**Product**
A benchtop texture analyser. It presses or pulls a probe on a food or gel sample along one vertical axis, and records force against travel on a PC.

**Who and why**
Food laboratories and small producers who now judge firmness by hand and need repeatable figures.

**Performance**
- Test force: up to 20 kgf (196 N), pushing and pulling
- Travel: 100 mm, read in steps of 0.01 mm or finer
- Speed: 0.025 to 10 mm/s
- Jars up to 90 mm tall, with the supplied 12 mm ball able to reach the jar's floor
- The ball must sink 45 mm into a gel on a slim stem
- Dishes up to 160 mm across stand fully on the deck; plates up to 250 mm can be tested at their middle

**Must fit**
- Our five inline load cells, the largest 20 kgf: 24 mm diameter, M6 studs at both ends, 2 mV/V, safe to 150% of rating
- Our probes: M6 stud, 30 to 70 mm long
- Our fixtures: two M6 threads 125 mm apart, on a line 16 mm behind the probe axis
- RS-232; an outside 24 V adapter, with 25 W drawn at most

**Size and mass**
- With plugs, not loose cable: 250 mm wide, 400 mm deep, 750 mm high
- 10 kg at most, so that one person can move it

**Safety and environment**
- A run into the deck must not damage the cell
- A hand stop cuts drive power without help from firmware
- Finger gaps to ISO 13854 (25 mm), except under the probe
- Indoor bench; spills are wiped up, no washdown; parts over the sample suit food

**Business**
- 200 a year, middle price
- Made by a small metal machining shop: no moulds, and at most one modest dedicated tool

**Design reasoning**

**1. What the brief asks of the frame**

A 250 mm plate tested at its middle needs over 125 mm behind the probe axis. I put the support's face at 147 mm. At 196 N the support then carries 196 × 0.167 = 33 N m about its own centre. That is little for strength, but every bit of bending is read as sample travel, so stiffness sizes the frame.

**2. One post, and a self-contained cylinder**

- Two columns with a crosshead would be stiffer. A 250 mm plate between them already uses the whole permitted width before any column is added.
- A carriage on a rail up the post would put the 29 N m at the post's face through the moving bearings, with the rail open to spills.
- I choose a closed electric cylinder standing on the probe axis, held by an arm on one rear post. Its moving parts see almost pure thrust.

The post is 40 × 40 mm 6061 bar, 320 mm long. Net of its T-slot, I is about 187,000 mm⁴. Its bending lowers or lifts the ball by 32,700 × 254 / (69,000 × 187,000) × 167 = 0.11 mm at full force, with the arm clamped 254 mm up the post. A 30 mm bar, even unslotted, gives nearly 0.3 mm.

The base is 210 × 290 × 55 mm, milled from 6061. Its deck is 10 mm thick, and a rib makes it 25 mm deep along the line from sample to post. The axis stands 93 mm behind the front edge, so a 160 mm dish sits fully on the deck.

**3. Jars and short probes: move the head by hand**

With a 70 mm probe over a 90 mm jar, the probe's seat must rise 160 mm above the deck. With a 30 mm probe it must come down to 30 mm. A fixed head would need 130 mm of stroke, and a longer barrel, screw and rod.

I keep 100 mm of stroke and let the arm slide on the post, 20 mm down and 30 mm up from its usual setting. Four M6 screws pull a single steel nut bar against the T-slot. At 4 kN each and friction of 0.15 they hold 2.4 kN. A catch screw in a 55 mm track ends the adjustment both ways, so with the rod retracted a slack head stops with the ball still clear of the deck.

**4. The drive**

- A belt on a 40 mm per turn pulley moves 0.0125 mm per sixteenth-step, which misses 0.01 mm, and needs 1.25 N m at 196 N.
- A 12 × 4 ball screw moves 4 / 3,200 = 0.00125 mm per microstep. It turns at 150 rpm for 10 mm/s.

| | Needed | Available |
|---|---|---|
| Motor torque | 196 × 0.004 / (2π × 0.85) = 0.15 N m | about 0.5 N m net at 150 rpm (estimate) |
| Thrust | 196 N | 2π × 0.85 × 0.5 / 0.004 = 668 N, taken as 660 N |
| Post clamp | 258 N at an overload (section 7) | 2.4 kN |

The motor is a NEMA 23 stepper, coupled directly through a 20 × 25 mm jaw coupling; no reducer is needed. A matched pair of 7000 angular-contact bearings takes thrust both ways, so none reaches the motor. There is no encoder: steps are counted from the deck, which the probe touches to zero the travel.

**5. Inside the cylinder**

The barrel is a 43 mm square 6063 profile with a 32 mm honed bore. That bore also centres the coupling housing above and the end cap below. The ball nut screws into an aluminium piston with two acetal guide bands. Two acetal keys in broached keyways take the screw's torque. The rod is 18 mm stainless tube; its end butts on the nut's nose, so pressing force goes straight into the nut.

Rubber bumpers end the travel 2 mm beyond each limit switch. The rod is 184 mm long, which keeps the jam nut 27 mm under the end cap at the upper bumper.

**6. Cell, adapter and probe**

The cell hangs from a threaded rod end. Below it a 40 mm adapter and a 69 mm ball probe keep it 109 mm above the ball's tip, so it clears a 90 mm jar even with the ball on the floor. Rod end, adapter and probe all have spanner flats, so changing a probe puts no torque through the cell. Adapter and probe are 316 stainless.

**7. Protecting the cell**

At the usual setting the stroke reaches 25 mm past the deck, so the lower switch cannot guard the cell. Comparators on the controller block further loading steps at 122% of the fitted cell, without firmware. With the 20 kgf cell that is 240 N. One more full step, 0.02 mm on a frame of about 900 N/mm (estimate), adds 18 N: 258 N, or 132%.

On cells under about 6.5 kgf the same 18 N goes past 150%, so these can't be released until their adapters have a preloaded spring that yields between the trip and 150%.

A lead monitor on the controller blocks the steps when a core of the cell's lead breaks. Alone it would miss a short between the two signal cores, which hides an overload and leaves the cell and a hand under the probe to the drive's 660 N, or about 890 N near standstill (estimate). So the controller needs a 22 kΩ resistor, from the 5 V excitation to one signal core, which offsets the 350 Ω bridge by 2,500 × 175 / 22,175 = 19.7 mV. The 122% trips are set about this new zero. A load of 150% moves the signal by 15 mV, so it never falls below 4.7 mV, while a short brings it to 0. Below 2.5 mV a further comparator must block the steps both ways, without firmware. Neither part is in the model yet: both must be added, and tested with each cell, before any machine is released.

**8. Electronics and cables**

Two boards hang under the deck on 10 mm standoffs. The stop button's closed contact carries the motor driver's 24 V, so pressing it cuts drive power directly. The controller's seven headers have 2 to 8 ways, no two alike, so no lead fits the wrong one on that board. Motor and cell cables plug in at the rear, the limit cable on the deck. The limit cable hangs in a belly that pays out as the head rises.

**9. Making 200 a year**

- Base, arm, nut bar, coupling housing and piston keys: milled. The base's pocket corners are rounded for the cutter.
- Post: sawn from stock bar, then slotted, with the foot faced and drilled in one set-up.
- Barrel: sawn from an extruded profile, bored, broached and honed. Its die is the one dedicated tool.
- End cap, piston, retainer, rod, rod end, adapter, probe, bush, guide bands and tip guide: turned. Fits that must be concentric are cut in one chucking where the shape allows.
- Bearing spacer: turned and ground. Cover, name plate and bumpers: laser-cut. Both boards: FR4, etched and soldered.
- Bought: motor, ball screw, bearings, coupling, cell, magnets, wiper, switches, buttons, connectors, feet and fasteners.

**10. Assembly and service**

1. Fit buttons, sockets and boards to the base; dowel and bolt the post; close the cover and fit the feet.
2. Start the nut bar on the arm's screws, run it down the T-slot, clamp it and add the catch screw.
3. Fit bearings and retainer in the housing. Build piston, screw and rod together, pass the journal through the bearings and lock it.
4. Lay in the keys, slide the barrel over and bolt it to the housing, then fit cap and motor. Clamp the coupling through holes in the housing.
5. Hang the cylinder on the arm's dowel and bolt it.
6. Set the switches, fit rod end, cell, adapter and probe, and plug in the cables.

To change the height, retract the rod and support the head, which weighs about 3 kg.

**11. Check against the brief**

| Target | Verdict |
|---|---|
| 196 N both ways | Met by calculation; thrust to be tested |
| 100 mm travel, 0.01 mm steps | Met: 0.00125 mm commanded |
| 0.025 to 10 mm/s | 20 to 8,000 microsteps/s; to be tested |
| 90 mm jar, ball to the floor | Met with the head 20 mm up: 95 mm open, with 5 mm of travel to spare |
| 30 mm probe reaches the deck | Met: 24 mm is enough with the head down |
| Ball sinks 45 mm | Met: 54.5 mm before the shank |
| Dishes and plates | Met: 93 mm to the front edge, 147 mm to the post |
| Fixtures | Met: M6, 125 mm apart, 16 mm behind the axis |
| Size | Met: 210 wide, about 340 deep with plugs, 650 high with the head up |
| 10 kg | About 8.5 kg; to be weighed |
| 24 V, 25 W and RS-232 | Supply jack and D-sub 9 fitted; to be tested |
| Cells and probes | Met: M6 threads at rod end and adapter; the probe's seat covers 24 to 174 mm above the deck, and 30 to 160 mm is needed |
| Cell overload | 10 and 20 kgf cells by estimate, to be tested, also with the signal cores shorted once section 7's resistor and comparator are added; missed at full speed for cells under about 6.5 kgf until their adapters are sprung and tested |
| Hand stop | Met: its contact breaks the driver's supply |
| Finger gap | 27 mm under the end cap at the upper bumper, which meets 25 mm; about 25.5 mm (estimate) if the drive stalls on it, which is too close to call: to be measured, and the rod lengthened if it falls short |
| Spills | Fixture threads are blind; joints at the stop button and deck socket to be tested |
| Parts over the sample | Stainless steel from rod to probe; wiper, cell lead and grease to be checked for food use |
| Tooling | Met: one extrusion die |
| Price | Not costed; to be worked out for 200 a year before release |

Weak spots I accept:
- The whole frame gives about 0.2 mm at full force, and this appears in the travel reading unless corrected. The correction still has to be measured and put into the firmware.
- Side play at the ball is perhaps 0.4 mm at full stroke.
- There is no brake; without power, motor detent and wiper friction have to hold the rod, whose roughly 5 N turns the screw with about 0.003 N m. That is to be tested.

One I don't accept: a run into the deck at full speed can take a cell under about 6.5 kgf past 150%. The model still lacks the adapter spring of section 7. Its preload and rate have to be worked out for each of these cells, and so does a seat that holds it without play in the adapter.

design.py (build123d, millimetres) builds the pieces and their assembly, and ends with product, the parts list, where each made piece names the folder of its shop programs. Part 1 of 2:

FILE: design.py
"""Rapid TA benchtop texture analyser: a ball-screw cylinder on a post presses a probe into a sample, through a load cell.

The rod's axis is x = y = 0."""

import math

from build123d import *


# ---------------------------------------------------------------- sizes

STROKE, ROD_OUT = 100, 39
OVERRUN = 2  # from each end of the stroke to its bumper
HEAD_DOWN, HEAD_UP = 20, 30  # the head is set on the post by hand: lower for short probes, higher for tall samples
LEAD = 4
LEAD_IN = 0.5
EDGE_BREAK = 0.3  # on the milled edges that a hand meets
PITCH = {2: 0.4, 2.5: 0.45, 3: 0.5, 4: 0.7, 5: 0.8, 6: 1}
FINE = 1  # the pitch of every thread from M8 up
CLEARANCE = {2.5: 2.9, 3: 3.4, 4: 4.5, 5: 5.5, 6: 6.6}
COUNTERBORE = {4: 8, 6: 11}
WASHER_D, WASHER_T = 7, 0.9  # M4 spring washer


def corners(x, y):
    return [(-x, -y), (x, -y), (x, y), (-x, y)]


# Base
BASE_W, BASE_D, BASE_H, BASE_R, BASE_EDGE = 210, 290, 55, 10, 1
FRONT = -93
REAR = FRONT + BASE_D
BASE_Y = FRONT + BASE_D / 2
FOOT_D, FOOT_H, FOOT_WEB = 20, 6.5, 2
COVER_T, COVER_INSET = 1.5, 1
BASE_Z = FOOT_H + COVER_T
DECK_Z = BASE_Z + BASE_H
DECK_T, WALL, REAR_WALL, POCKET_R = 10, 10, 4, 8.5
POCKET_DEPTH = BASE_H - DECK_T
BOSS_W, BOSS_FRONT, RIB_W, RIB_H, LUG_R = 56, 139, 16, 15, 8
FEET = [(x, y) for y in (-38, 165) for x in (-92, 92)]
COVER_EDGE = 5
COVER_SCREWS = [(0, FRONT + COVER_EDGE), (0, REAR - COVER_EDGE), *[(s * (BASE_W / 2 - COVER_EDGE), y) for s in (-1, 1) for y in (0, 110)]]
COVER_TAP, FOOT_TAP = 8, 10
VENT_L, VENT_W, VENT_PITCH, VENT_COUNT = 40, 3, 8, 7
FIXTURE_X, FIXTURE_Y, FIXTURE_SINK = 62.5, 16, 13.5
FIXTURE_HOLES = [(-FIXTURE_X, FIXTURE_Y), (FIXTURE_X, FIXTURE_Y)]
FIXTURE_TAP = 15  # blind, in bosses as deep as the rib, so that nothing spilt on the deck reaches the boards
RECESS_W, RECESS_H, RECESS_DEPTH, RECESS_R, RECESS_X, RECESS_Z = 91, 33, 2.5, 2.5, -44.5, 26
PLATE_W, PLATE_H, PLATE_T, PLATE_R = 85, 29, 1, 0.5
PANEL_Z = BASE_H / 2
PANEL_T, PANEL_RELIEF_D, PANEL_PLAY = 4, 28, 0.2
POWER_X, POWER_D = 75, 19
STOP_AT, STOP_D = (-56, 167), 16
DECK_SOCKET_AT, DECK_SOCKET_D = (45, 165), 16
MOTOR_SOCKET_X, CELL_SOCKET_X, REAR_SOCKET_D = -71, -45, 12
JACK_X, JACK_D = 80, 8
SERIAL_X, SERIAL_W, SERIAL_H, SERIAL_R, SERIAL_PITCH = 54, 19.5, 11, 2.5, 25  # D-sub 9 panel cut-out
STOP_TRAVEL, POWER_TRAVEL = 3, 2

# Boards, hung under the deck with their parts downward
BOARD_T, BOARD_R, BOARD_HOLE, BOARD_EDGE = 1.6, 3, 3.2, 5
STANDOFF_H, STANDOFF_STUD, STANDOFF_TAP = 10, 5, 6
BOARD_Z = DECK_Z - DECK_T - STANDOFF_H
CONTROLLER_SIZE, CONTROLLER_AT = (70, 100), (49, 78)
DRIVER_SIZE, DRIVER_AT = (56, 60), (-52, 70)
XH_PITCH, XH_H, XH_PLUG_TOP, XH_GRIP = 2.5, 7, 9.8, 0.04  # JST XH
# No two of the controller's headers have the same number of ways, so each lead fits only its own
CONTROLLER_HEADERS = {"supply": (2, -20, 42), "stop": (7, 22, -28), "driver": (6, 13, -42), "cell": (5, 24, 28),
                      "limits": (4, 16, 42), "serial": (3, -7, 42), "power": (8, -10, -42)}  # ways, x, y
DRIVER_HEADERS = {"controller": (6, 0, -22), "motor": (4, 0, 22)}


def board_holes(size):
    return corners(size[0] / 2 - BOARD_EDGE, size[1] / 2 - BOARD_EDGE)


STANDOFFS = [(cx + x, cy + y) for size, (cx, cy) in ((CONTROLLER_SIZE, CONTROLLER_AT), (DRIVER_SIZE, DRIVER_AT)) for x, y in board_holes(size)]

# Post: stock 40 x 40 bar, with a T-slot down its front for the arm's tongue and nut bar
POST_W, POST_R, POST_Y, SLOT_W = 40, 1, 167, 8
POST_L, POST_EDGE, POST_PORT, POST_TAP = 320, 0.5, 14, 17
SLOT_DEPTH, SLOT_LIP, SLOT_HEAD_W = 16, 9, 14.5  # T-slot DIN 650, size 8
BAR_L, BAR_R, BAR_FOOT, BAR_NECK = 66, 2, (13, 6), (7.6, 4)  # nut bar: widths and heights of a DIN 508 nut
POST_SCREWS = corners(POST_PORT, POST_PORT)
POST_DOWELS = [(-POST_PORT, 0), (POST_PORT, 0)]
DOWEL_D, DOWEL_L, DOWEL_CORE, DOWEL_REAM = 5, 16, 4.7, 10  # ISO 2338 m6
DOWEL_TIGHT, DOWEL_SLIDE, DOWEL_HANG = 4.98, 5.05, 5.1  # holes: pressed in; the post's foot; hung on it
POST_GRIP = 25  # metal under the heads of the post's screws
POST_FRONT, POST_TOP = POST_Y - POST_W / 2, DECK_Z + POST_L

# Barrel
BARREL_W, BARREL_CORNER, BARREL_EDGE, BARREL_L, BARREL_Z = 43, 3, 0.5, 188, 313
BARREL_TOP = BARREL_Z + BARREL_L
BORE_D, BORE_LEAD, KEYWAY_W, KEYWAY_R, KEYWAY_CORNER = 32, 0.8, 6, 18.5, 0.4  # bore H7, honed; keyways broached
SPIGOT_L, SPIGOT_PLAY = 3, 0.04  # housing and end cap are centred by the bore itself
TIE_SCREWS, TIE_TAP = corners(15, 15), 12
GROOVE_X, GROOVE_D, GROOVE_MOUTH, GROOVE_IN = 10, 4.4, 3.3, 2.7  # C-slots for 4 mm cylinder switches
ENTRY_W, ENTRY_L = 4.6, 28
REGISTER_W, REGISTER_DEPTH = 10, 1.5
MOUNT_X, MOUNT_PITCH, MOUNT_Z, MOUNT_TAP = 14.5, 46, 425, 8.3
MOUNT_SCREWS = corners(MOUNT_X, MOUNT_PITCH / 2)
MOUNT_DOWEL_DEPTH = 8
SWITCH_L, SWITCH_SCREW = 22, 2.5
UPPER_SWITCH_Z, LOWER_SWITCH_Z = 458, 349
SWITCH_REACH = (UPPER_SWITCH_Z - LOWER_SWITCH_Z - STROKE) / 2  # a reed closes with the magnet this far from its middle; each switch is slid to its trip point

# Arm between barrel and post, drawn about the middle of its flange
ARM_W, ARM_L = 40, POST_FRONT - BARREL_W / 2
FLANGE_T, FLANGE_H, BEAM_W, BEAM_H, BEAM_NOSE = 9, 70, 18, 60, 40
LEG_T, LEG_L, ARM_FILLET = 30, 103, 12
LEG_TOP = POST_TOP - MOUNT_Z
LEG_END = LEG_TOP - LEG_L
FRONT_TONGUE, REAR_TONGUE = (REGISTER_W - 0.2, 1.2), (SLOT_W - 0.1, 2)  # width, height
CLAMP_PITCH, CLAMP_COUNT, CLAMP_HOLE, CLAMP_MID = 18, 4, 6.4, LEG_END + 37  # the whole nut bar stays in the post with the head right up
CLAMP_SCREWS = [(k - (CLAMP_COUNT - 1) / 2) * CLAMP_PITCH for k in range(CLAMP_COUNT)]
CLAMP_Z = MOUNT_Z + CLAMP_MID - DECK_Z  # on the post
CATCH_D, CATCH_X, CATCH_TAP = 5, 14, 12  # a screw in the leg runs in a track of the post, and ends the head's travel both ways
TRACK_W, TRACK_DEPTH, TRACK_L, TRACK_Z = CATCH_D + 0.5, 6, HEAD_DOWN + HEAD_UP + CATCH_D, CLAMP_Z + (HEAD_UP - HEAD_DOWN) / 2

# Coupling housing, from the barrel's top face
NECK_W, NECK_CORNER, NECK_H, TAPER_TOP, FACET_TOP = 41, 1, 15, 31, 49
HOUSING_W, HOUSING_CORNER, HOUSING_H = 57, 1.5, 64
KEY_HOLE_D, KEY_HOLE_X = 4.6, 6.25
BEARING_BORE, BEARING_D, BEARING_W, BEARING_Z = 10, 26, 8, 7  # 7000 pair
BEARING_TOP = BEARING_Z + 2 * BEARING_W
SHOULDER_D, SHOULDER_T, ROOM_D, TIE_GRIP = 22, 3, 30, 25
RETAINER_D, RETAINER_THREAD, RETAINER_TAP, RETAINER_CORE = 28, 6.5, 8, 9.8
RETAINER_L = SPIGOT_L + BEARING_Z
RETAINER_BORE, RETAINER_NOSE, RETAINER_RELIEF = 14, 25.6, (21, 1.5)
PIN_HOLE_D, PIN_HOLE_R, PIN_HOLE_DEPTH = 3, 10, 3
SPACER_D, SPACER_BORE, SPACER_T, LOCKNUT_H = 14.5, 10.1, 2, 5

# Motor, NEMA 23
MOTOR_W, MOTOR_HOLES, MOTOR_PILOT, MOTOR_SHAFT, MOTOR_SHAFT_L = 57, 47.14, 38.1, 8, 16  # the shaft is ordered short, so that it ends inside its hub
MOTOR_FLANGE, MOTOR_FRONT, MOTOR_STACK, MOTOR_REAR, MOTOR_FLAT = 6, 10, 30, 15, 38
MOTOR_SCREWS, MOTOR_TAP = corners(MOTOR_HOLES / 2, MOTOR_HOLES / 2), 11.5
PILOT_SEAT = (38.15, 2)  # diameter, depth
MOTOR_Z = BARREL_TOP + HOUSING_H
MOTOR_TOP = MOTOR_Z + MOTOR_FRONT + MOTOR_STACK + MOTOR_REAR

# Ball screw 12 x 4 and jaw coupling 20 x 25
SCREW_D, SCREW_L, JOURNAL_L, INPUT_L, TIP_D, TIP_L = 12, 156, 23.5, 8, 6, 10.5  # 4 mm of track are left under the nut at the lower bumper
JOURNAL_PLAY, SCREW_KEY, SCREW_KEY_DEPTH = 0.01, 4, 5  # g5 in the bearings, which slide on by hand; hexagon socket
SCREW_Z = BARREL_TOP + BEARING_Z
NUT_D, NUT_L, NOSE_D, NOSE_L = 25.5, 24, 20, 10
GUIDE_D, GUIDE_BORE, GUIDE_L, CLIP_T = 12.7, 6.1, 7.8, 0.7
CLIP_AT = SCREW_L + GUIDE_L + 0.2
COUPLING_D, COUPLING_L, HUB_L, JAW_L, SPIDER_HOLE = 20, 25, 8.5, 7.5, 7.2
COUPLING_Z = SCREW_Z + JOURNAL_L
FRONT_KEY_Z = COUPLING_Z + COUPLING_L - HUB_L / 2 - BARREL_TOP
REAR_KEY_Z = COUPLING_Z + HUB_L / 2 - BARREL_TOP

# Piston
PISTON_D, PISTON_L, NUT_ROOM = 31, 55, 25.7
NUT_SEAT = PISTON_L - NUT_L
NOSE_TAP, NOSE_CORE = 11.5, 13.2
STEP_D, STEP_L = 23.9, 2  # the lower bumper's seat; the magnet's groove is as deep
RING_D, RING_BORE, RING_T = 30, 24, 4  # magnet and bumpers
BAND_D, BAND_BORE, BAND_W, BAND_GAP, BAND_GROOVE_W, BAND_GROOVES = BORE_D - 0.05, 29, 4.8, 2, 5, (4.5, 48)
KEY_W, KEY_L, KEY_H, KEY_PLAY, KEY_FLOOR, KEY_Z = KEYWAY_W, 10, 5.6, 0.06, 12.5, 25
PISTON_Z = BARREL_TOP - SPIGOT_L - RING_T - PISTON_L - ROD_OUT - OVERRUN
MAGNET_Z = UPPER_SWITCH_Z - SWITCH_REACH - ROD_OUT - PISTON_Z  # its middle, on the piston
MAGNET_GROOVE_W, MAGNET_GAP = RING_T + 0.2, 0.4
PISTON_GROOVES = [(BAND_GROOVES[0], BAND_GROOVE_W, BAND_BORE), (MAGNET_Z - MAGNET_GROOVE_W / 2, MAGNET_GROOVE_W, STEP_D), (BAND_GROOVES[1], BAND_GROOVE_W, BAND_BORE)]  # z, width, floor

# End cap, from the barrel's lower face
CAP_W, CAP_CORNER, CAP_T, CAP_FLANGE, CAP_RIB = 42, 3, 10, 4, 19
SLEEVE_D = 31
SLEEVE_L = PISTON_Z + STEP_L - RING_T - (STROKE - ROD_OUT) - OVERRUN - BARREL_Z
BUSH_D, BUSH_L, BUSH_PRESS, CAP_LAND = 24, 15, 0.07, 19
BUSH_BORE = 18.03  # pressing closes it by 0.025
WIPER_D, WIPER_H, WIPER_SEAT, WIPER_PRESS, WIPER_LIP = 24, 4, 4.5, 0.2, 17.4

# Rod, cell and probe
ROD_D, ROD_PLAY, ROD_BORE, ROD_THREAD = 18, 0.03, 13, 21.5
ROD_L = 184  # at the upper bumper the jam nut stays 27 under the end cap, where a finger needs 25 (ISO 13854)
ROD_REAM = 130  # the length that the tip guide runs in
ROD_FLATS, ROD_FLAT_L, ROD_TAP = 17, 6.5, 16
ROD_NOSE_D, ROD_NOSE_L = 16.6, 3.5  # leads the rod into the piston's thread
ROD_Z = PISTON_Z + NUT_SEAT - NOSE_L - ROD_L
END_D, END_L, END_NECK, END_HEAD_D, END_HEAD_L, END_OUT = 14, 27, 12.5, 17, 4, 13
END_FLATS = 14
JAM_AF, JAM_H, JAM_TURN = 22, 8, 9
STUD_D, STUD_L, STUD_TAP = 6, 8, 10
CELL_D, CELL_H, CELL_BOSS = 24, 13, 1
GLAND_D, GLAND_END, GLAND_TIP, LEAD_OUT = 5.5, 20, 3.8, 35  # the cell's lead: crimped gland and bend relief, from the axis
CELL_TOP = ROD_Z - END_OUT
ADAPTER_D, ADAPTER_L = 12, 40
ADAPTER_FLATS, ADAPTER_FLAT_L = 10, 6  # close under the cell
ADAPTER_Z = CELL_TOP - CELL_H - CELL_BOSS - ADAPTER_L
SHANK_D, SHANK_L, SHANK_FLATS, SHANK_FLAT_L, STEM_D, BALL_D, BALL_DROP = 8, 14.5, 7, 8, 4, 12, 63
RELIEF_D, RELIEF_W, BALL_BLEND = 4.6, 2, 1  # run-out of the probe's M6 thread; radius between stem and ball
THREAD_LEAD = 0.7  # chamfer at the start of an outside thread
TIP_Z = ADAPTER_Z - BALL_DROP - BALL_D / 2
SPLICE_Z, SPLICE_L, SPLICE_T = 335, 22, 9

STANDING = (Align.CENTER, Align.CENTER, Align.MIN)
HANGING = (Align.CENTER, Align.CENTER, Align.MAX)
FACE_DOWN, FACE_FRONT, FACE_REAR = Rot(180, 0, 0), Rot(90, 0, 0), Rot(-90, 0, 0)

# ---------------------------------------------------------------- shared features


def half_section(*points):
    """The section of a turned piece from (diameter, z) pairs."""
    with BuildSketch(Plane.XZ) as section:
        Polygon(*[(d / 2, z) for d, z in points], align=None)
    return section.sketch


def octagon(width, corner):
    """The points of a square with its corners cut off."""
    a, b = width / 2, width / 2 - corner
    return [(a, -b), (a, b), (b, a), (-b, a), (-a, b), (-a, -b), (-b, -a), (b, -a)]


def drill_depth(d, tap_depth):
    """How deep the tap drill's full diameter goes."""
    return tap_depth + 1.6 * PITCH[d]


def tapped(d, depth):
    """The room of a blind tapped hole that enters along -z."""
    core, drilled = d - PITCH[d], drill_depth(d, depth)
    with BuildPart() as hole:
        revolve(half_section((0, 0), (d, 0), (d, -depth), (core, -depth), (core, -drilled), (0, -drilled - 0.3 * core)), Axis.Z)
    return hole.part


def bore(d, depth):
    """Cuts a flat-bottomed hole along -z at the current locations."""
    Cylinder(d / 2, depth, align=HANGING, mode=Mode.SUBTRACT)


def countersink(d):
    """Cuts the lead-in of a hole that enters along -z at the current locations."""
    Cone(0, d / 2 + LEAD_IN, d / 2 + LEAD_IN, align=HANGING, mode=Mode.SUBTRACT)


def dowel_hole(d, depth):
    """The room of a blind reamed hole with its lead-in, which enters along -z."""
    with BuildPart() as hole:
        revolve(half_section((0, 0), (d + 2 * LEAD_IN, 0), (d, -LEAD_IN), (d, -depth), (DOWEL_CORE, -depth), (DOWEL_CORE, -depth - 2), (0, -depth - 2 - 0.3 * DOWEL_CORE)), Axis.Z)
    return hole.part


def hexagon(across_flats, z=0):
    with BuildSketch(Plane.XY.offset(z)) as section:
        RegularPolygon(across_flats / 2, 6, major_radius=False)
    return section.sketch


# ---------------------------------------------------------------- base


def base_outline(inset=0):
    with BuildSketch() as outline:
        with Locations((0, BASE_Y)):
            RectangleRounded(BASE_W - 2 * inset, BASE_D - 2 * inset, BASE_R - inset)
    return outline.sketch


def base_pocket():
    """The room under the deck, round the post's boss and the feet's lugs"""
    with BuildSketch() as pocket:
        with Locations((0, FRONT + WALL)):
            Rectangle(BASE_W - 2 * WALL, BASE_D - WALL - REAR_WALL, align=(Align.CENTER, Align.MIN))
        with Locations((0, BOSS_FRONT)):
            Rectangle(BOSS_W, REAR - BOSS_FRONT, align=(Align.CENTER, Align.MIN), mode=Mode.SUBTRACT)
        with Locations(*FEET):
            Circle(LUG_R, mode=Mode.SUBTRACT)
        fillet([v for v in pocket.vertices() if abs(abs(v.X) - (BASE_W / 2 - WALL)) < 0.01 or abs(v.X) < BOSS_W], POCKET_R)
    return pocket.sketch


def base_bays():
    """The pocket's deep part, on each side of the rib that carries the test load to the post, and round the bosses of the fixture threads"""
    with BuildSketch() as bays:
        add(base_pocket())
        with Locations((0, BASE_Y)):
            Rectangle(RIB_W, BASE_D, mode=Mode.SUBTRACT)
        with Locations((-BASE_W / 2, FIXTURE_Y), (BASE_W / 2, FIXTURE_Y)):
            SlotCenterToCenter(BASE_W - 2 * FIXTURE_X, RIB_W, mode=Mode.SUBTRACT)
        at_rib = [v for v in bays.vertices() if abs(abs(v.X) - RIB_W / 2) < 0.01]
        at_bosses = [v for v in bays.vertices() if abs(abs(v.X) - (BASE_W / 2 - WALL)) < 0.01 and abs(v.Y - FIXTURE_Y) < RIB_W]
        fillet(at_rib + at_bosses, POCKET_R)
    return bays.sketch


def make_base():
    with BuildPart() as base:
        extrude(base_outline(), BASE_H)
        chamfer(base.edges().group_by(Axis.Z)[-1], BASE_EDGE)
        extrude(base_pocket(), POCKET_DEPTH - RIB_H, mode=Mode.SUBTRACT)
        extrude(base_bays(), POCKET_DEPTH, mode=Mode.SUBTRACT)
        chamfer(base.faces().sort_by(Axis.Z)[0].edges(), EDGE_BREAK)
        # From below: cover, feet, boards, post
        for places, z, hole in ((COVER_SCREWS, 0, tapped(3, COVER_TAP)), (FEET, 0, tapped(4, FOOT_TAP)), (STANDOFFS, POCKET_DEPTH, tapped(3, STANDOFF_TAP))):
            with Locations(*[Pos(x, y, z) * FACE_DOWN for x, y in places]):
                add(hole, mode=Mode.SUBTRACT)
        with Locations(*[Pos(x, POST_Y + y, 0) * FACE_DOWN for x, y in POST_SCREWS]):
            CounterBoreHole(CLEARANCE[6] / 2, COUNTERBORE[6] / 2, BASE_H - POST_GRIP)
        # Deck: dowels, fixture threads, stop button and limit socket
        with Locations(*[(x, POST_Y + y, BASE_H) for x, y in POST_DOWELS]):
            add(dowel_hole(DOWEL_TIGHT, DOWEL_L / 2), mode=Mode.SUBTRACT)
        with Locations(*[(x, y, BASE_H) for x, y in FIXTURE_HOLES]):
            add(tapped(6, FIXTURE_TAP), mode=Mode.SUBTRACT)
            Cone(0, FIXTURE_SINK / 2, FIXTURE_SINK / 2, align=HANGING, mode=Mode.SUBTRACT)
        for (x, y), d in ((STOP_AT, STOP_D), (DECK_SOCKET_AT, DECK_SOCKET_D)):
            with Locations((x, y, BASE_H)):
                bore(d + PANEL_PLAY, DECK_T)
            with Locations((x, y, BASE_H - PANEL_T)):
                bore(PANEL_RELIEF_D, DECK_T - PANEL_T)
        # Front: name plate and power button
        with BuildSketch(Plane.XZ.offset(-FRONT)):
            with Locations((RECESS_X, RECESS_Z)):
                RectangleRounded(RECESS_W, RECESS_H, RECESS_R)
        extrude(amount=-RECESS_DEPTH, mode=Mode.SUBTRACT)
        chamfer(base.faces().sort_by(Axis.Y)[0].inner_wires().edges(), EDGE_BREAK)
        with Locations(Pos(POWER_X, FRONT, PANEL_Z) * FACE_FRONT):
            bore(POWER_D + PANEL_PLAY, WALL)
        # Rear: motor, cell, serial and supply sockets
        with BuildSketch(Plane.XZ.offset(-REAR)):
            with Locations((MOTOR_SOCKET_X, PANEL_Z), (CELL_SOCKET_X, PANEL_Z)):
                Circle((REAR_SOCKET_D + PANEL_PLAY) / 2)
            with Locations((JACK_X, PANEL_Z)):
                Circle((JACK_D + PANEL_PLAY) / 2)
            with Locations((SERIAL_X, PANEL_Z)):
                RectangleRounded(SERIAL_W, SERIAL_H, SERIAL_R)
                with GridLocations(SERIAL_PITCH, 0, 2, 1):
                    Circle(3 / 2)
        extrude(amount=REAR_WALL, mode=Mode.SUBTRACT)
    return base.part


def cover_outline():
    with BuildSketch() as cover:
        add(base_outline(COVER_INSET))
        with Locations(*COVER_SCREWS):
            Circle(CLEARANCE[3] / 2, mode=Mode.SUBTRACT)
        with Locations(*FEET):
            Circle(CLEARANCE[4] / 2, mode=Mode.SUBTRACT)
        with Locations(CONTROLLER_AT, DRIVER_AT):  # vents under both boards
            with GridLocations(0, VENT_PITCH, 1, VENT_COUNT):
                SlotOverall(VENT_L, VENT_W, mode=Mode.SUBTRACT)
    return cover.sketch


def make_bottom_cover():
    with BuildPart() as cover:
        extrude(cover_outline(), COVER_T)
    return cover.part


def name_plate_outline():
    with BuildSketch() as plate:
        RectangleRounded(PLATE_W, PLATE_H, PLATE_R)
    return plate.sketch


def make_name_plate():
    with BuildPart() as plate:
        extrude(name_plate_outline(), PLATE_T)
    return plate.part


def bare_board(size):
    with BuildPart() as board:
        with BuildSketch():
            RectangleRounded(*size, BOARD_R)
            with Locations(*board_holes(size)):
                Circle(BOARD_HOLE / 2, mode=Mode.SUBTRACT)
        extrude(amount=BOARD_T)
    return board.part


def make_controller_board():
    return bare_board(CONTROLLER_SIZE)


def make_driver_board():
    return bare_board(DRIVER_SIZE)


# ---------------------------------------------------------------- post and arm


def post_section():
    with BuildSketch() as section:
        RectangleRounded(POST_W, POST_W, POST_R)
        with Locations((0, SLOT_DEPTH - POST_W / 2)):
            Rectangle(SLOT_W, SLOT_DEPTH, align=(Align.CENTER, Align.MAX), mode=Mode.SUBTRACT)
            Rectangle(SLOT_HEAD_W, SLOT_DEPTH - SLOT_LIP, align=(Align.CENTER, Align.MAX), mode=Mode.SUBTRACT)
    return section.sketch


def make_post():
    """The nut bar enters the T-slot at the top, where its mouth is chamfered"""
    with BuildPart() as post:
        extrude(post_section(), POST_L)
        chamfer(post.edges().group_by(Axis.Z)[-1], POST_EDGE)
        # Foot
        with Locations(*[Pos(x, y) * FACE_DOWN for x, y in POST_SCREWS]):
            add(tapped(6, POST_TAP), mode=Mode.SUBTRACT)
        with Locations(*[Pos(x, y) * FACE_DOWN for x, y in POST_DOWELS]):
            add(dowel_hole(DOWEL_SLIDE, DOWEL_REAM), mode=Mode.SUBTRACT)
        # Track of the arm's catch screw
        with BuildSketch(Plane.XZ.offset(POST_W / 2)):
            with Locations((CATCH_X, TRACK_Z)):
                SlotOverall(TRACK_L, TRACK_W, rotation=90)
        extrude(amount=-TRACK_DEPTH, mode=Mode.SUBTRACT)
    return post.part


def bar_outline(width):
    with BuildSketch() as outline:
        RectangleRounded(BAR_L, width, BAR_R)
    return outline.sketch


def make_nut_bar():
    """One nut for the arm's four screws, which can't cock in the slot when they are slack. Its shoulders lie on z = 0"""
    with BuildPart() as bar:
        extrude(bar_outline(BAR_FOOT[0]), -BAR_FOOT[1])
        extrude(bar_outline(BAR_NECK[0]), BAR_NECK[1])
        with Locations(*[(x, 0) for x in CLAMP_SCREWS]):
            Hole(6 / 2)
    return bar.part


def arm_outline():
    """The arm from the side, in y and z, with both tongues."""
    front, rear, leg, back, waist = -FRONT_TONGUE[1], ARM_L + REAR_TONGUE[1], ARM_L - LEG_T, ARM_L - 0.5, FLANGE_T + FLANGE_H - BEAM_H
    with BuildSketch() as outline:
        Polygon((front, -FLANGE_H / 2), (FLANGE_T, -FLANGE_H / 2), (waist, -BEAM_H / 2), (leg, -BEAM_H / 2), (leg, LEG_END), (rear, LEG_END),
                (rear, LEG_TOP - 10), (back, LEG_TOP), (back, BEAM_H / 2 - BEAM_NOSE), (back - BEAM_NOSE, BEAM_H / 2), (waist, BEAM_H / 2), (FLANGE_T, FLANGE_H / 2),
                (front, FLANGE_H / 2), align=None)
        fillet([v for v in outline.vertices() if v.X == leg and v.Y == -BEAM_H / 2], ARM_FILLET)
        fillet([v for v in outline.vertices() if v.X in (waist, back - BEAM_NOSE)], ARM_FILLET)
    return outline.sketch


def make_arm():
    """Its flange stands above the post and its leg below the flange, so a straight driver reaches all its screws"""
    with BuildPart() as arm:
        extrude(Plane.YZ * arm_outline(), ARM_W / 2, both=True)
        for side in (-1, 1):
            outward = Align.MIN if side > 0 else Align.MAX
            with Locations((side * BEAM_W / 2, FLANGE_T, LEG_TOP)):
                Box(ARM_W, 2 * ARM_L, 2 * FLANGE_H, align=(outward, Align.MIN, Align.MIN), mode=Mode.SUBTRACT)
            with Locations((side * FRONT_TONGUE[0] / 2, 0, 0)):
                Box(ARM_W, ARM_W, 2 * FLANGE_H, align=(outward, Align.MAX, Align.CENTER), mode=Mode.SUBTRACT)
            with Locations((side * REAR_TONGUE[0] / 2, ARM_L, 0)):
                Box(ARM_W, ARM_W, -3 * LEG_END, align=(outward, Align.MIN, Align.CENTER), mode=Mode.SUBTRACT)
        with Locations(*[Pos(x, FLANGE_T, z) * FACE_REAR for x, z in MOUNT_SCREWS]):
            bore(CLEARANCE[5], FLANGE_T)
        with Locations(*[Pos(0, ARM_L - LEG_T, CLAMP_MID + z) * FACE_FRONT for z in CLAMP_SCREWS]):
            bore(CLAMP_HOLE, LEG_T + REAR_TONGUE[1])
        # The barrel hangs on a dowel in the flange
        with Locations(Pos(MOUNT_X, 0, 0) * FACE_FRONT):
            bore(DOWEL_TIGHT, FLANGE_T)
            countersink(DOWEL_TIGHT)
        # The catch screw's hole is tapped at the post's end
        with Locations(Pos(CATCH_X, ARM_L - LEG_T, CLAMP_MID) * FACE_FRONT):
            bore(CATCH_D, LEG_T)
            bore(CLEARANCE[CATCH_D], LEG_T - CATCH_TAP)
    return arm.part


# ---------------------------------------------------------------- cylinder, fixed parts


def barrel_outline():
    with BuildSketch() as outline:
        Polygon(*octagon(BARREL_W, BARREL_CORNER), align=None)
        fillet(outline.vertices(), 2)
    return outline.sketch


def barrel_section(bore_d=BORE_D):
    with BuildSketch() as section:
        add(barrel_outline())
        Circle(bore_d / 2, mode=Mode.SUBTRACT)
        with Locations(*[(x, GROOVE_IN - BARREL_W / 2) for x in (-GROOVE_X, GROOVE_X)]):
            Circle(GROOVE_D / 2, mode=Mode.SUBTRACT)
            Rectangle(GROOVE_MOUTH, 2 * GROOVE_IN, align=(Align.CENTER, Align.MAX), mode=Mode.SUBTRACT)
        with Locations((0, BARREL_W / 2)):
            Rectangle(REGISTER_W, 2 * REGISTER_DEPTH, mode=Mode.SUBTRACT)
    return section.sketch


SWITCH_ENTRIES = [(-GROOVE_X, 0), (GROOVE_X, BARREL_L)]  # where each groove is opened for its switch


def make_barrel():
    with BuildPart() as barrel:
        extrude(barrel_outline(), BARREL_L, dir=(0, 0, 1))
        chamfer(barrel.edges().filter_by(Plane.XY), BARREL_EDGE)
        extrude(barrel_section(), BARREL_L, dir=(0, 0, 1), mode=Mode.INTERSECT)
        with BuildSketch():
            RectangleRounded(2 * KEYWAY_R, KEYWAY_W, KEYWAY_CORNER)
        extrude(amount=BARREL_L, mode=Mode.SUBTRACT)
        mouth = half_section((0, 0), (BORE_D + 2 * BORE_LEAD, 0), (BORE_D - 2 * BORE_LEAD, -2 * BORE_LEAD), (0, -2 * BORE_LEAD))
        for end in (Pos(0, 0, BARREL_L), FACE_DOWN):
            revolve(end * mouth, Axis.Z, mode=Mode.SUBTRACT)
            with Locations(*[end * Pos(x, y) for x, y in TIE_SCREWS]):
                add(tapped(4, TIE_TAP), mode=Mode.SUBTRACT)
        with BuildSketch(Plane.XZ.offset(BARREL_W / 2)):
            with Locations(*SWITCH_ENTRIES):
                SlotOverall(2 * ENTRY_L, ENTRY_W, rotation=90)
        extrude(amount=-GROOVE_IN, mode=Mode.SUBTRACT)
        with Locations(*[Pos(x, BARREL_W / 2, MOUNT_Z - BARREL_Z + z) * FACE_REAR for x, z in MOUNT_SCREWS]):
            add(tapped(5, MOUNT_TAP), mode=Mode.SUBTRACT)
        with Locations(Pos(MOUNT_X, BARREL_W / 2, MOUNT_Z - BARREL_Z) * FACE_REAR):
            bore(DOWEL_HANG, MOUNT_DOWEL_DEPTH)
            countersink(DOWEL_HANG)
    return barrel.part


def housing_outline(z):
    """Width and corner of the housing at a height: a square taper, cut by four longer facets."""
    between = lambda z0, z1, a, b: a + (b - a) * min(max((z - z0) / (z1 - z0), 0), 1)
    width = between(NECK_H, TAPER_TOP, NECK_W, HOUSING_W)
    return width, width - between(NECK_H, FACET_TOP, NECK_W - NECK_CORNER, HOUSING_W - HOUSING_CORNER)


def make_coupling_housing():
    with BuildPart() as housing:
        with BuildSketch(Plane.XY.offset(NECK_H)):
            Polygon(*octagon(HOUSING_W, HOUSING_CORNER), align=None)
        extrude(amount=HOUSING_H - NECK_H)
        taper = Plane((NECK_W / 2, 0, NECK_H), z_dir=(TAPER_TOP - NECK_H, 0, (NECK_W - HOUSING_W) / 2))
        low, high = (NECK_W - NECK_CORNER) / 2, (HOUSING_W - HOUSING_CORNER) / 2
        facet = Plane((low, low, NECK_H), z_dir=(FACET_TOP - NECK_H, FACET_TOP - NECK_H, 2 * (low - high)))
        for turn in range(0, 360, 90):
            for plane in (taper, facet):
                split(bisect_by=Plane(Rot(0, 0, turn) * plane.location), keep=Keep.BOTTOM)
        with BuildSketch():
            Polygon(*octagon(NECK_W, NECK_CORNER), align=None)
        extrude(amount=NECK_H)
        ends = housing.faces().sort_by(Axis.Z)
        chamfer(ends[0].edges() + ends[-1].edges(), EDGE_BREAK)
        spigot = BORE_D - SPIGOT_PLAY
        revolve(half_section((0, 0), (spigot, 0), (spigot, LEAD_IN - SPIGOT_L), (spigot - 2 * LEAD_IN, -SPIGOT_L), (0, -SPIGOT_L)), Axis.Z)
        # Retainer thread, bearing seat, shoulder, coupling room and motor pilot
        thread, core, pilot = RETAINER_TAP - SPIGOT_L, RETAINER_CORE - SPIGOT_L, HOUSING_H - PILOT_SEAT[1]
        revolve(half_section((0, -SPIGOT_L), (RETAINER_D, -SPIGOT_L), (RETAINER_D, thread), (RETAINER_D - FINE, thread), (RETAINER_D - FINE, core),
                             (BEARING_D, core + LEAD_IN), (BEARING_D, BEARING_TOP), (SHOULDER_D, BEARING_TOP), (SHOULDER_D, BEARING_TOP + SHOULDER_T),
                             (ROOM_D, BEARING_TOP + SHOULDER_T), (ROOM_D, pilot), (PILOT_SEAT[0], pilot), (PILOT_SEAT[0], HOUSING_H - LEAD_IN),
                             (PILOT_SEAT[0] + 2 * LEAD_IN, HOUSING_H), (0, HOUSING_H)), Axis.Z, mode=Mode.SUBTRACT)
        with Locations(*[(x, y, HOUSING_H) for x, y in TIE_SCREWS]):
            CounterBoreHole(CLEARANCE[4] / 2, COUNTERBORE[4] / 2, HOUSING_H - TIE_GRIP)
        with Locations(*[(x, y, HOUSING_H) for x, y in MOTOR_SCREWS]):
            add(tapped(4, MOTOR_TAP), mode=Mode.SUBTRACT)
        # Key holes for the coupling's clamp screws
        with Locations(*[Pos(x, -HOUSING_W / 2, FRONT_KEY_Z) * FACE_FRONT for x in (-KEY_HOLE_X, KEY_HOLE_X)]):
            bore(KEY_HOLE_D, HOUSING_W / 2)
            countersink(KEY_HOLE_D)
        with Locations(Pos(KEY_HOLE_X, HOUSING_W / 2, REAR_KEY_Z) * FACE_REAR):
            bore(KEY_HOLE_D, HOUSING_W / 2)
            countersink(KEY_HOLE_D)
    return housing.part


def make_bearing_retainer():
    """Clamps the outer rings, and is turned by a pin spanner"""
    edge, (relief_d, relief) = THREAD_LEAD, RETAINER_RELIEF
    with BuildPart() as retainer:
        revolve(half_section((RETAINER_BORE, 0), (RETAINER_D - 2 * edge, 0), (RETAINER_D, edge), (RETAINER_D, RETAINER_THREAD - (RETAINER_D - RETAINER_NOSE) / 2),
                             (RETAINER_NOSE, RETAINER_THREAD), (RETAINER_NOSE, RETAINER_L), (relief_d, RETAINER_L), (relief_d, RETAINER_L - relief),
                             (RETAINER_BORE, RETAINER_L - relief)), Axis.Z)
        with Locations(*[Pos(x, 0) * FACE_DOWN for x in (-PIN_HOLE_R, PIN_HOLE_R)]):
            bore(PIN_HOLE_D, PIN_HOLE_DEPTH)
    return retainer.part


def make_bearing_spacer():
    with BuildPart() as spacer:
        Cylinder(SPACER_D / 2, SPACER_T, align=STANDING)
        Hole(SPACER_BORE / 2)
    return spacer.part


def cap_reliefs():
    """The four corners that are cut down for the screw heads."""
    with BuildSketch() as reliefs:
        with Locations(*corners(CAP_RIB / 2 + CAP_W / 2, CAP_RIB / 2 + CAP_W / 2)):
            RectangleRounded(CAP_W, CAP_W, TIE_SCREWS[2][0] - CAP_RIB / 2)
    return reliefs.sketch


def make_end_cap():
    with BuildPart() as cap:
        with BuildSketch():
            Polygon(*octagon(CAP_W, CAP_CORNER), align=None)
        extrude(amount=-CAP_T)
        extrude(Plane.XY.offset(-CAP_T) * cap_reliefs(), CAP_T - CAP_FLANGE, dir=(0, 0, 1), mode=Mode.SUBTRACT)
        with Locations(*TIE_SCREWS):
            Hole(CLEARANCE[4] / 2)
        # The sleeve carries the bush and is the piston's lower stop
        spigot = BORE_D - SPIGOT_PLAY
        revolve(half_section((0, 0), (spigot, 0), (spigot, SPIGOT_L), (SLEEVE_D, SPIGOT_L + (spigot - SLEEVE_D) / 2), (SLEEVE_D, SLEEVE_L - LEAD_IN),
                             (SLEEVE_D - 2 * LEAD_IN, SLEEVE_L), (0, SLEEVE_L)), Axis.Z)
        revolve(half_section((0, -CAP_T), (WIPER_D + 2 * LEAD_IN, -CAP_T), (WIPER_D, LEAD_IN - CAP_T), (WIPER_D, WIPER_SEAT - CAP_T), (CAP_LAND, WIPER_SEAT - CAP_T),
                             (CAP_LAND, SLEEVE_L - BUSH_L), (BUSH_D, SLEEVE_L - BUSH_L), (BUSH_D, SLEEVE_L - LEAD_IN), (BUSH_D + 2 * LEAD_IN, SLEEVE_L), (0, SLEEVE_L)),
                Axis.Z, mode=Mode.SUBTRACT)
    return cap.part


def make_rod_bush():
    with BuildPart() as bush:
        Cylinder((BUSH_D + BUSH_PRESS) / 2, BUSH_L, align=STANDING)
        Hole(BUSH_BORE / 2)
        chamfer(bush.edges().filter_by(GeomType.CIRCLE), LEAD_IN)
    return bush.part


# ---------------------------------------------------------------- cylinder, sliding parts


def make_piston():
    """Ball nut from above, rod from below: the rod's end locks against the nut's nose"""
    grooves = [point for z, width, floor in PISTON_GROOVES for point in ((PISTON_D, z), (floor, z), (floor, z + width), (PISTON_D, z + width))]
    with BuildPart() as piston:
        revolve(half_section((ROD_D, 0), (STEP_D - 2 * LEAD_IN, 0), (STEP_D, LEAD_IN), (STEP_D, STEP_L), (PISTON_D, STEP_L), *grooves,
                             (PISTON_D, PISTON_L - LEAD_IN), (PISTON_D - 2 * LEAD_IN, PISTON_L), (NUT_ROOM + 2 * LEAD_IN, PISTON_L), (NUT_ROOM, PISTON_L - LEAD_IN),
                             (NUT_ROOM, NUT_SEAT), (NOSE_D, NUT_SEAT), (NOSE_D, NUT_SEAT - NOSE_TAP), (NOSE_D - FINE, NUT_SEAT - NOSE_TAP),
                             (NOSE_D - FINE, NUT_SEAT - NOSE_CORE), (ROD_D, NUT_SEAT - NOSE_CORE)), Axis.Z)
        for side in (-1, 1):
            with BuildSketch(Plane.YZ.offset(side * KEY_FLOOR)):
                with Locations((0, KEY_Z)):
                    SlotOverall(KEY_L, KEY_W, rotation=90)
            extrude(amount=side * KEY_H, mode=Mode.SUBTRACT)
    return piston.part


def make_guide_band():
    with BuildPart() as band:
        Cylinder(BAND_D / 2, BAND_W, align=STANDING)
        Hole(BAND_BORE / 2)
        Box(BAND_GAP, BAND_D, BAND_W, align=(Align.CENTER, Align.MIN, Align.MIN), mode=Mode.SUBTRACT)
    return band.part


def key_outline():
    with BuildSketch() as key:
        SlotOverall(KEY_L - 3 * KEY_PLAY, KEY_W - KEY_PLAY)
    return key.sketch


def make_piston_key():
    with BuildPart() as key:
        extrude(key_outline(), KEY_H)
    return key.part


def ring_outline():
    with BuildSketch() as ring:
        Circle(RING_D / 2)
        Circle(RING_BORE / 2, mode=Mode.SUBTRACT)
    return ring.sketch


def make_bumper():
    with BuildPart() as bumper:
        extrude(ring_outline(), RING_T)
    return bumper.part


def make_tip_guide():
    with BuildPart() as guide:
        Cylinder(GUIDE_D / 2, GUIDE_L, align=STANDING)
        chamfer(guide.edges().filter_by(GeomType.CIRCLE), LEAD_IN)
        Hole(GUIDE_BORE / 2)
    return guide.part


def make_rod():
    ground, edge = ROD_D - ROD_PLAY, (ROD_D - ROD_NOSE_D) / 2
    with BuildPart() as rod:
        revolve(half_section((END_D, 0), (ROD_D - 2 * LEAD_IN, 0), (ground, LEAD_IN), (ground, ROD_L - ROD_THREAD), (ROD_D, ROD_L - ROD_THREAD), (ROD_D, ROD_L - ROD_NOSE_L - edge),
                             (ROD_NOSE_D, ROD_L - ROD_NOSE_L), (ROD_NOSE_D, ROD_L), (ROD_BORE + 2 * LEAD_IN, ROD_L), (ROD_BORE, ROD_L - LEAD_IN), (ROD_BORE, ROD_TAP), (END_D, ROD_TAP)), Axis.Z)
        with PolarLocations(ROD_FLATS / 2, 2, start_angle=90):
            Box(ROD_D, ROD_D, ROD_FLAT_L, align=(Align.MIN, Align.CENTER, Align.MIN), mode=Mode.SUBTRACT)
    return rod.part


def make_rod_end():
    """Screwed into the rod until the cell's lead points to the rear, then held by its flats while the jam nut is locked."""
    edge, neck = THREAD_LEAD, END_NECK
    with BuildPart() as end:
        revolve(half_section((0, 0), (END_HEAD_D, 0), (END_HEAD_D, END_HEAD_L), (neck, END_HEAD_L), (neck, END_HEAD_L + RELIEF_W), (END_D, END_HEAD_L + RELIEF_W),
                             (END_D, END_L - edge), (END_D - 2 * edge, END_L), (0, END_L)), Axis.Z)
        with Locations(FACE_DOWN):
            add(tapped(STUD_D, STUD_TAP), mode=Mode.SUBTRACT)
        with PolarLocations(END_FLATS / 2, 2):
            Box(END_HEAD_D, END_HEAD_D, END_HEAD_L, align=(Align.MIN, Align.CENTER, Align.MIN), mode=Mode.SUBTRACT)
    return end.part


def make_probe_adapter():
    """Held by its flats when a probe is changed, so that no torque passes through the cell."""
    with BuildPart() as adapter:
        Cylinder(ADAPTER_D / 2, ADAPTER_L, align=STANDING)
        chamfer(adapter.edges().filter_by(GeomType.CIRCLE), LEAD_IN)
        with Locations(FACE_DOWN, Pos(0, 0, ADAPTER_L)):
            add(tapped(STUD_D, STUD_TAP), mode=Mode.SUBTRACT)
        with Locations((0, 0, ADAPTER_L)):
            with PolarLocations(ADAPTER_FLATS / 2, 2):
                Box(ADAPTER_D, ADAPTER_D, ADAPTER_FLAT_L, align=(Align.MIN, Align.CENTER, Align.MAX), mode=Mode.SUBTRACT)
    return adapter.part


def make_ball_probe():
    edge = THREAD_LEAD
    with BuildPart() as probe:
        revolve(half_section((0, STUD_L), (STUD_D - 2 * edge, STUD_L), (STUD_D, STUD_L - edge), (STUD_D, RELIEF_W), (RELIEF_D, RELIEF_W), (RELIEF_D, 0), (SHANK_D, 0),
                             (SHANK_D, LEAD_IN - SHANK_L), (SHANK_D - 2 * LEAD_IN, -SHANK_L), (STEM_D, -SHANK_L), (STEM_D, -BALL_DROP), (0, -BALL_DROP)), Axis.Z)
        with Locations((0, 0, -BALL_DROP)):
            Sphere(BALL_D / 2)
        fillet(probe.edges().filter_by(GeomType.CIRCLE).filter_by(lambda e: abs(e.radius - STEM_D / 2) < 0.01).sort_by(Axis.Z)[0], BALL_BLEND)
        with PolarLocations(SHANK_FLATS / 2, 2):
            Box(SHANK_D, SHANK_D, SHANK_FLAT_L, align=(Align.MIN, Align.CENTER, Align.MAX), mode=Mode.SUBTRACT)
    return probe.part


# ---------------------------------------------------------------- bought: drive


def motor_outline():
    with BuildSketch() as outline:
        Rectangle(MOTOR_W, MOTOR_W)
        with Locations(*corners((MOTOR_FLAT + MOTOR_W) / 2, (MOTOR_FLAT + MOTOR_W) / 2)):
            RectangleRounded(MOTOR_W, MOTOR_W, 4.5, mode=Mode.SUBTRACT)
        fillet([v for v in outline.vertices() if max(abs(v.X), abs(v.Y)) > MOTOR_W / 2 - 0.01], 1.5)
    return outline.sketch


def motor_scallops(*spans):
    """The shallow scallops along the lower edge of a die-cast motor cap, on all four sides; a span is its middle and its length."""
    with BuildPart() as scallops:
        with BuildSketch(*[Plane((Rot(0, 0, turn) * Plane.XZ.offset(MOTOR_W / 2).location)) for turn in range(0, 360, 90)]):
            for middle, length in spans:
                with Locations((middle, 0)):
                    SlotOverall(length, 3)
        extrude(amount=-0.8)
    return scallops.part


def make_motor_front_cap():
    with BuildPart() as cap:
        with BuildSketch():
            RectangleRounded(MOTOR_W, MOTOR_W, 3)
        extrude(amount=MOTOR_FLANGE)
        extrude(motor_outline(), MOTOR_FRONT)
        add(motor_scallops((-19, 6), (0, 27), (19, 6)), mode=Mode.SUBTRACT)
        Cylinder(MOTOR_PILOT / 2, 1.6, align=HANGING)
        Hole(MOTOR_SHAFT / 2 + 0.03)
        with Locations(*MOTOR_SCREWS):
            Hole(CLEARANCE[4] / 2)
    return cap.part


def make_motor_stator():
    with BuildPart() as stator:
        extrude(motor_outline(), MOTOR_STACK)
        Hole(35.4 / 2)
    return stator.part


def make_motor_rear_cap():
    with BuildPart() as cap:
        extrude(motor_outline(), MOTOR_REAR)
        chamfer(cap.edges().group_by(Axis.Z)[-1], LEAD_IN)
        add(motor_scallops((0, 27)), mode=Mode.SUBTRACT)
        with Locations(FACE_DOWN):
            bore(MOTOR_SHAFT + 0.06, MOTOR_REAR - 3)
        with Locations(*[(x, y, MOTOR_REAR) for x, y in corners(16, 16)]):  # heads of the tie screws
            bore(6.5, 3)
        with Locations(*[(x, y, MOTOR_REAR - 3) for x, y in corners(16, 16)]):
            Cylinder(2.75, 2.4, align=STANDING)
        with Locations(Pos(0, MOTOR_W / 2, MOTOR_REAR / 2) * FACE_REAR):  # lead grommet
            Cylinder(4.5, 4, align=STANDING)
    return cap.part


def make_motor_rotor():
    top = MOTOR_FRONT + MOTOR_STACK
    with BuildPart() as rotor:
        revolve(half_section((0, -MOTOR_SHAFT_L), (MOTOR_SHAFT - 1, -MOTOR_SHAFT_L), (MOTOR_SHAFT, LEAD_IN - MOTOR_SHAFT_L), (MOTOR_SHAFT, MOTOR_FRONT + 0.2), (35, MOTOR_FRONT + 0.2),
                             (35, top - 0.2), (MOTOR_SHAFT, top - 0.2), (MOTOR_SHAFT, top + 10), (0, top + 10)), Axis.Z)
    return rotor.part


def sectors(radius, inner, middles, angle):
    with BuildSketch() as jaws:
        for middle in middles:
            Polygon((0, 0), *[(2 * radius * math.cos(a), 2 * radius * math.sin(a)) for a in (math.radians(middle - angle / 2), math.radians(middle + angle / 2))], align=None)
        Circle(radius, mode=Mode.INTERSECT)
        Circle(inner, mode=Mode.SUBTRACT)
    return jaws.sketch


def make_coupling_hub():
    with BuildPart() as hub:
        Cylinder(COUPLING_D / 2, HUB_L, align=STANDING)
        extrude(sectors(COUPLING_D / 2, 5.5, (45, 225), 40), HUB_L + JAW_L)
        Hole(MOTOR_SHAFT / 2)
        Box(COUPLING_D, 1, HUB_L, align=(Align.MIN, Align.CENTER, Align.MIN), mode=Mode.SUBTRACT)
        with Locations(Pos(KEY_HOLE_X, COUPLING_D / 2, HUB_L / 2) * FACE_REAR):
            bore(4.8, COUPLING_D / 2 - 2.5)
            bore(CLEARANCE[2.5], COUPLING_D / 2)
            bore(2.5, COUPLING_D)
    return hub.part


def make_coupling_spider():
    with BuildPart() as spider:
        Cylinder(5.4, COUPLING_L - 2 * HUB_L, align=STANDING)
        extrude(sectors(COUPLING_D / 2, 5, (0, 90, 180, 270), 50), COUPLING_L - 2 * HUB_L)
        Hole(SPIDER_HOLE / 2)
    return spider.part


def make_ball_screw():
    """Bought with its ends machined: bearing journal, M10 x 1, 8 mm input, and a tip with a clip groove.
    A key in the input's socket holds it, through a hollow box spanner, while the locknut is tightened."""
    top, tip, groove = JOURNAL_L + INPUT_L, -SCREW_L - TIP_L, -CLIP_AT - CLIP_T - 0.05
    journal, seat = BEARING_BORE - JOURNAL_PLAY, 2 * BEARING_W
    with BuildPart() as screw:
        revolve(half_section((0, top), (MOTOR_SHAFT - 1, top), (MOTOR_SHAFT, top - LEAD_IN), (MOTOR_SHAFT, JOURNAL_L), (BEARING_BORE - 1, JOURNAL_L), (BEARING_BORE, JOURNAL_L - LEAD_IN),
                             (BEARING_BORE, seat), (journal, seat), (journal, 0), (SCREW_D, 0), (SCREW_D, -SCREW_L), (TIP_D, -SCREW_L), (TIP_D, -CLIP_AT), (5, -CLIP_AT), (5, groove),
                             (TIP_D, groove), (TIP_D, tip + LEAD_IN), (TIP_D - 1, tip), (0, tip)), Axis.Z)
        extrude(hexagon(SCREW_KEY, top), -SCREW_KEY_DEPTH, mode=Mode.SUBTRACT)
    return screw.part

def make_ball_nut():
    with BuildPart() as nut:
        revolve(half_section((SCREW_D + 0.1, -NOSE_L), (NOSE_D - 1, -NOSE_L), (NOSE_D, LEAD_IN - NOSE_L), (NOSE_D, 0), (NUT_D, 0), (NUT_D, NUT_L), (SCREW_D + 0.1, NUT_L)), Axis.Z)
        with Locations((-PIN_HOLE_R, 0, NUT_L), (PIN_HOLE_R, 0, NUT_L)):
            bore(PIN_HOLE_D, PIN_HOLE_DEPTH)
    return nut.part


def bearing_ring(bore_d, outside):
    with BuildPart() as ring:
        Cylinder(outside / 2, BEARING_W, align=STANDING)
        Hole(bore_d / 2)
        chamfer([e for e in ring.edges().filter_by(GeomType.CIRCLE) if round(2 * e.radius, 1) in (BEARING_BORE, BEARING_D)], 0.3)
    return ring.part


def make_bearing_inner_ring():
    return bearing_ring(BEARING_BORE, 15.1)


def make_bearing_outer_ring():
    return bearing_ring(15.2, BEARING_D)


def make_magnet():
    """One of two halves."""
    with BuildPart() as magnet:
        extrude(ring_outline(), RING_T / 2, both=True)
        split(bisect_by=Plane.XZ.offset(MAGNET_GAP / 2))
    return magnet.part


def make_wiper():
    """At its free size: seat and rod squeeze its 3.4 mm section by 11%."""
    outside = WIPER_D + WIPER_PRESS
    with BuildPart() as wiper:
        revolve(half_section((outside, 0), (outside, -3), (21.5, -3), (19, -WIPER_H), (WIPER_LIP, -WIPER_H), (WIPER_LIP, 0.5 - WIPER_H), (19.5, -2), (19.5, 0)), Axis.Z)
    return wiper.part


def make_load_cell():
    low = -CELL_H - CELL_BOSS
    with BuildPart() as cell:
        revolve(half_section((0, STUD_L), (STUD_D - 1, STUD_L), (STUD_D, STUD_L - LEAD_IN), (STUD_D, 0), (CELL_D - 1.6, 0), (CELL_D, -0.8), (CELL_D, LEAD_IN - CELL_H), (CELL_D - 1, -CELL_H),
                             (ADAPTER_D, -CELL_H), (ADAPTER_D, low), (STUD_D, low), (STUD_D, low - STUD_L + LEAD_IN), (STUD_D - 1, low - STUD_L), (0, low - STUD_L)), Axis.Z)
        with Locations(Pos(0, 0, -CELL_H / 2) * FACE_REAR):  # the lead leaves the cell's fixed side, so its pull isn't measured
            Cylinder(GLAND_D / 2, GLAND_END, align=STANDING)
            with Locations((0, 0, GLAND_END)):
                Cone(GLAND_D / 2, GLAND_TIP / 2, LEAD_OUT - GLAND_END, align=STANDING)
    return cell.part


# ---------------------------------------------------------------- bought: switches, sockets and plugs


def make_limit_switch():
    """Along z about its middle, with its face toward -y and its set screw at +z."""
    with BuildPart() as switch:
        Cylinder(GROOVE_D / 2 - 0.03, SWITCH_L)
        Box(GROOVE_MOUTH - 0.2, GROOVE_IN, SWITCH_L, align=(Align.CENTER, Align.MAX, Align.CENTER))
        with Locations(Pos(0, -GROOVE_IN, SWITCH_L / 2 - SWITCH_SCREW) * FACE_FRONT):
            bore(2, 2 * GROOVE_D)
        with Locations((0, -GROOVE_IN, 0)):  # lamp window
            Box(1.6, 1, 2, mode=Mode.SUBTRACT)
    return switch.part


def make_stop_body():
    with BuildPart() as body:
        revolve(half_section((0, -26), (15, -26), (15, -12), (STOP_D, -12), (STOP_D, 0), (25, 0), (25, 9), (8.1, 9), (8.1, 3), (11, 3), (11, 1 - STOP_TRAVEL), (0, 1 - STOP_TRAVEL)), Axis.Z)
        with Locations(*[(x, y, -26) for x, y in corners(2, 3)]):
            Box(2.8, 0.5, 5, align=HANGING)
    return body.part


def make_stop_cap():
    ceiling = 9 + STOP_TRAVEL
    with BuildPart() as cap:
        revolve(half_section((0, 1), (10.8, 1), (10.8, 3), (8, 3), (8, ceiling), (25.3, ceiling), (25.3, 5), (27.5, 5), (30, 14), (29, 20), (19, 21.5), (17, 21), (0, 21)), Axis.Z)
        fillet([e for e in cap.edges().filter_by(GeomType.CIRCLE) if abs(e.radius - 14.5) < 0.01], 4)
    return cap.part


def make_power_body():
    floor = -4 - POWER_TRAVEL
    with BuildPart() as body:
        revolve(half_section((0, -28), (17, -28), (17, -16), (POWER_D, -16), (POWER_D, 0), (22, 0), (22, 0.5), (18, 2), (14.1, 2), (14.1, -2), (16, -2), (16, floor), (0, floor)), Axis.Z)
        with Locations(*[(x, y, -28) for x, y in corners(2, 3)]):
            Box(2.8, 0.5, 5, align=HANGING)
    return body.part


def make_power_plunger():
    with BuildPart() as plunger:
        revolve(half_section((0, -4), (15.8, -4), (15.8, -2), (14, -2), (14, 1.6), (13.2, 2), (8.5, 2), (8.5, 0), (0, 0)), Axis.Z)
    return plunger.part


def make_power_lens():
    with BuildPart() as lens:
        Cylinder(8.5 / 2, 2, align=STANDING)
    return lens.part


SOCKET_OUT, PLUG_GAP, DECK_PLUG_TOP, BOOT_L, REAR_SHELL_TOP, REAR_PLUG_TOP = 9, 4, 36, 25, 39, 46


def round_socket(d):
    """A GX panel socket: flange behind the panel, nut in front, and a key in its mouth."""
    back = -PANEL_T - 2
    with BuildPart() as socket:
        revolve(half_section((0, back - 5), (d - 6, back - 5), (d - 6, back), (d + 3, back), (d + 3, -PANEL_T), (d, -PANEL_T), (d, SOCKET_OUT), (d - 3, SOCKET_OUT), (d - 3, 1), (0, 1)), Axis.Z)
        with Locations((0, (d - 3) / 2, 1)):
            Cylinder(0.7, SOCKET_OUT - 1, align=STANDING)
    return socket.part


def round_plug(d, ring_top, shell):
    """A GX cable plug, screwed home; shell: its outline above the fluted ring."""
    with BuildPart() as plug:
        revolve(half_section((0, 1.5), (d - 3.2, 1.5), (d - 3.2, SOCKET_OUT), (d, SOCKET_OUT), (d, PLUG_GAP), (d + 2.5, PLUG_GAP), (d + 2.5, ring_top - 1), (d + 0.5, ring_top), *shell), Axis.Z)
        with Locations((0, 0, PLUG_GAP + 2)):
            with PolarLocations((d + 2.5) / 2 + 0.2, 18):
                Cylinder(0.6, ring_top - PLUG_GAP - 5, align=STANDING, mode=Mode.SUBTRACT)
        with Locations((0, (d - 3) / 2, 1)):
            Cylinder(0.8, SOCKET_OUT - 1, align=STANDING, mode=Mode.SUBTRACT)
    return plug.part


def make_deck_socket():
    return round_socket(DECK_SOCKET_D)


def make_deck_plug():
    with BuildPart() as plug:
        add(round_plug(DECK_SOCKET_D, 18, [(15, 18), (14, DECK_PLUG_TOP), (0, DECK_PLUG_TOP)]))
        with Locations(Pos(-6, 0, 26) * Rot(0, -90, 0)):  # the shell's screw
            Cylinder(1.75, 2.5, align=STANDING)
    return plug.part


def make_plug_boot():
    with BuildPart() as boot:
        revolve(half_section((0, 0), (10.5, 0), (8, BOOT_L - 3), (9.5, BOOT_L - 2.5), (9.5, BOOT_L - 0.5), (8, BOOT_L), (0, BOOT_L)), Axis.Z)
    return boot.part


def make_rear_socket():
    return round_socket(REAR_SOCKET_D)


def make_rear_plug():
    with BuildPart() as plug:
        add(round_plug(REAR_SOCKET_D, 15, [(11.5, 15), (11.5, 36), (8, REAR_SHELL_TOP), (0, REAR_SHELL_TOP)]))
        with Locations((0, 0, 35)):  # the cable clamp's ears and screws
            Box(16, 3, 4.5)
            with Locations(*[Pos(x, 0) * FACE_FRONT for x in (-6, 6)]):
                Cylinder(1.75, 4, align=STANDING)
    return plug.part


def make_rear_plug_boot():
    """The sleeve that the plug's clamp squeezes on its cable."""
    with BuildPart() as boot:
        Cylinder(4, REAR_PLUG_TOP - REAR_SHELL_TOP, align=STANDING)
        fillet(boot.edges().sort_by(Axis.Z)[-1], 1.2)
    return boot.part
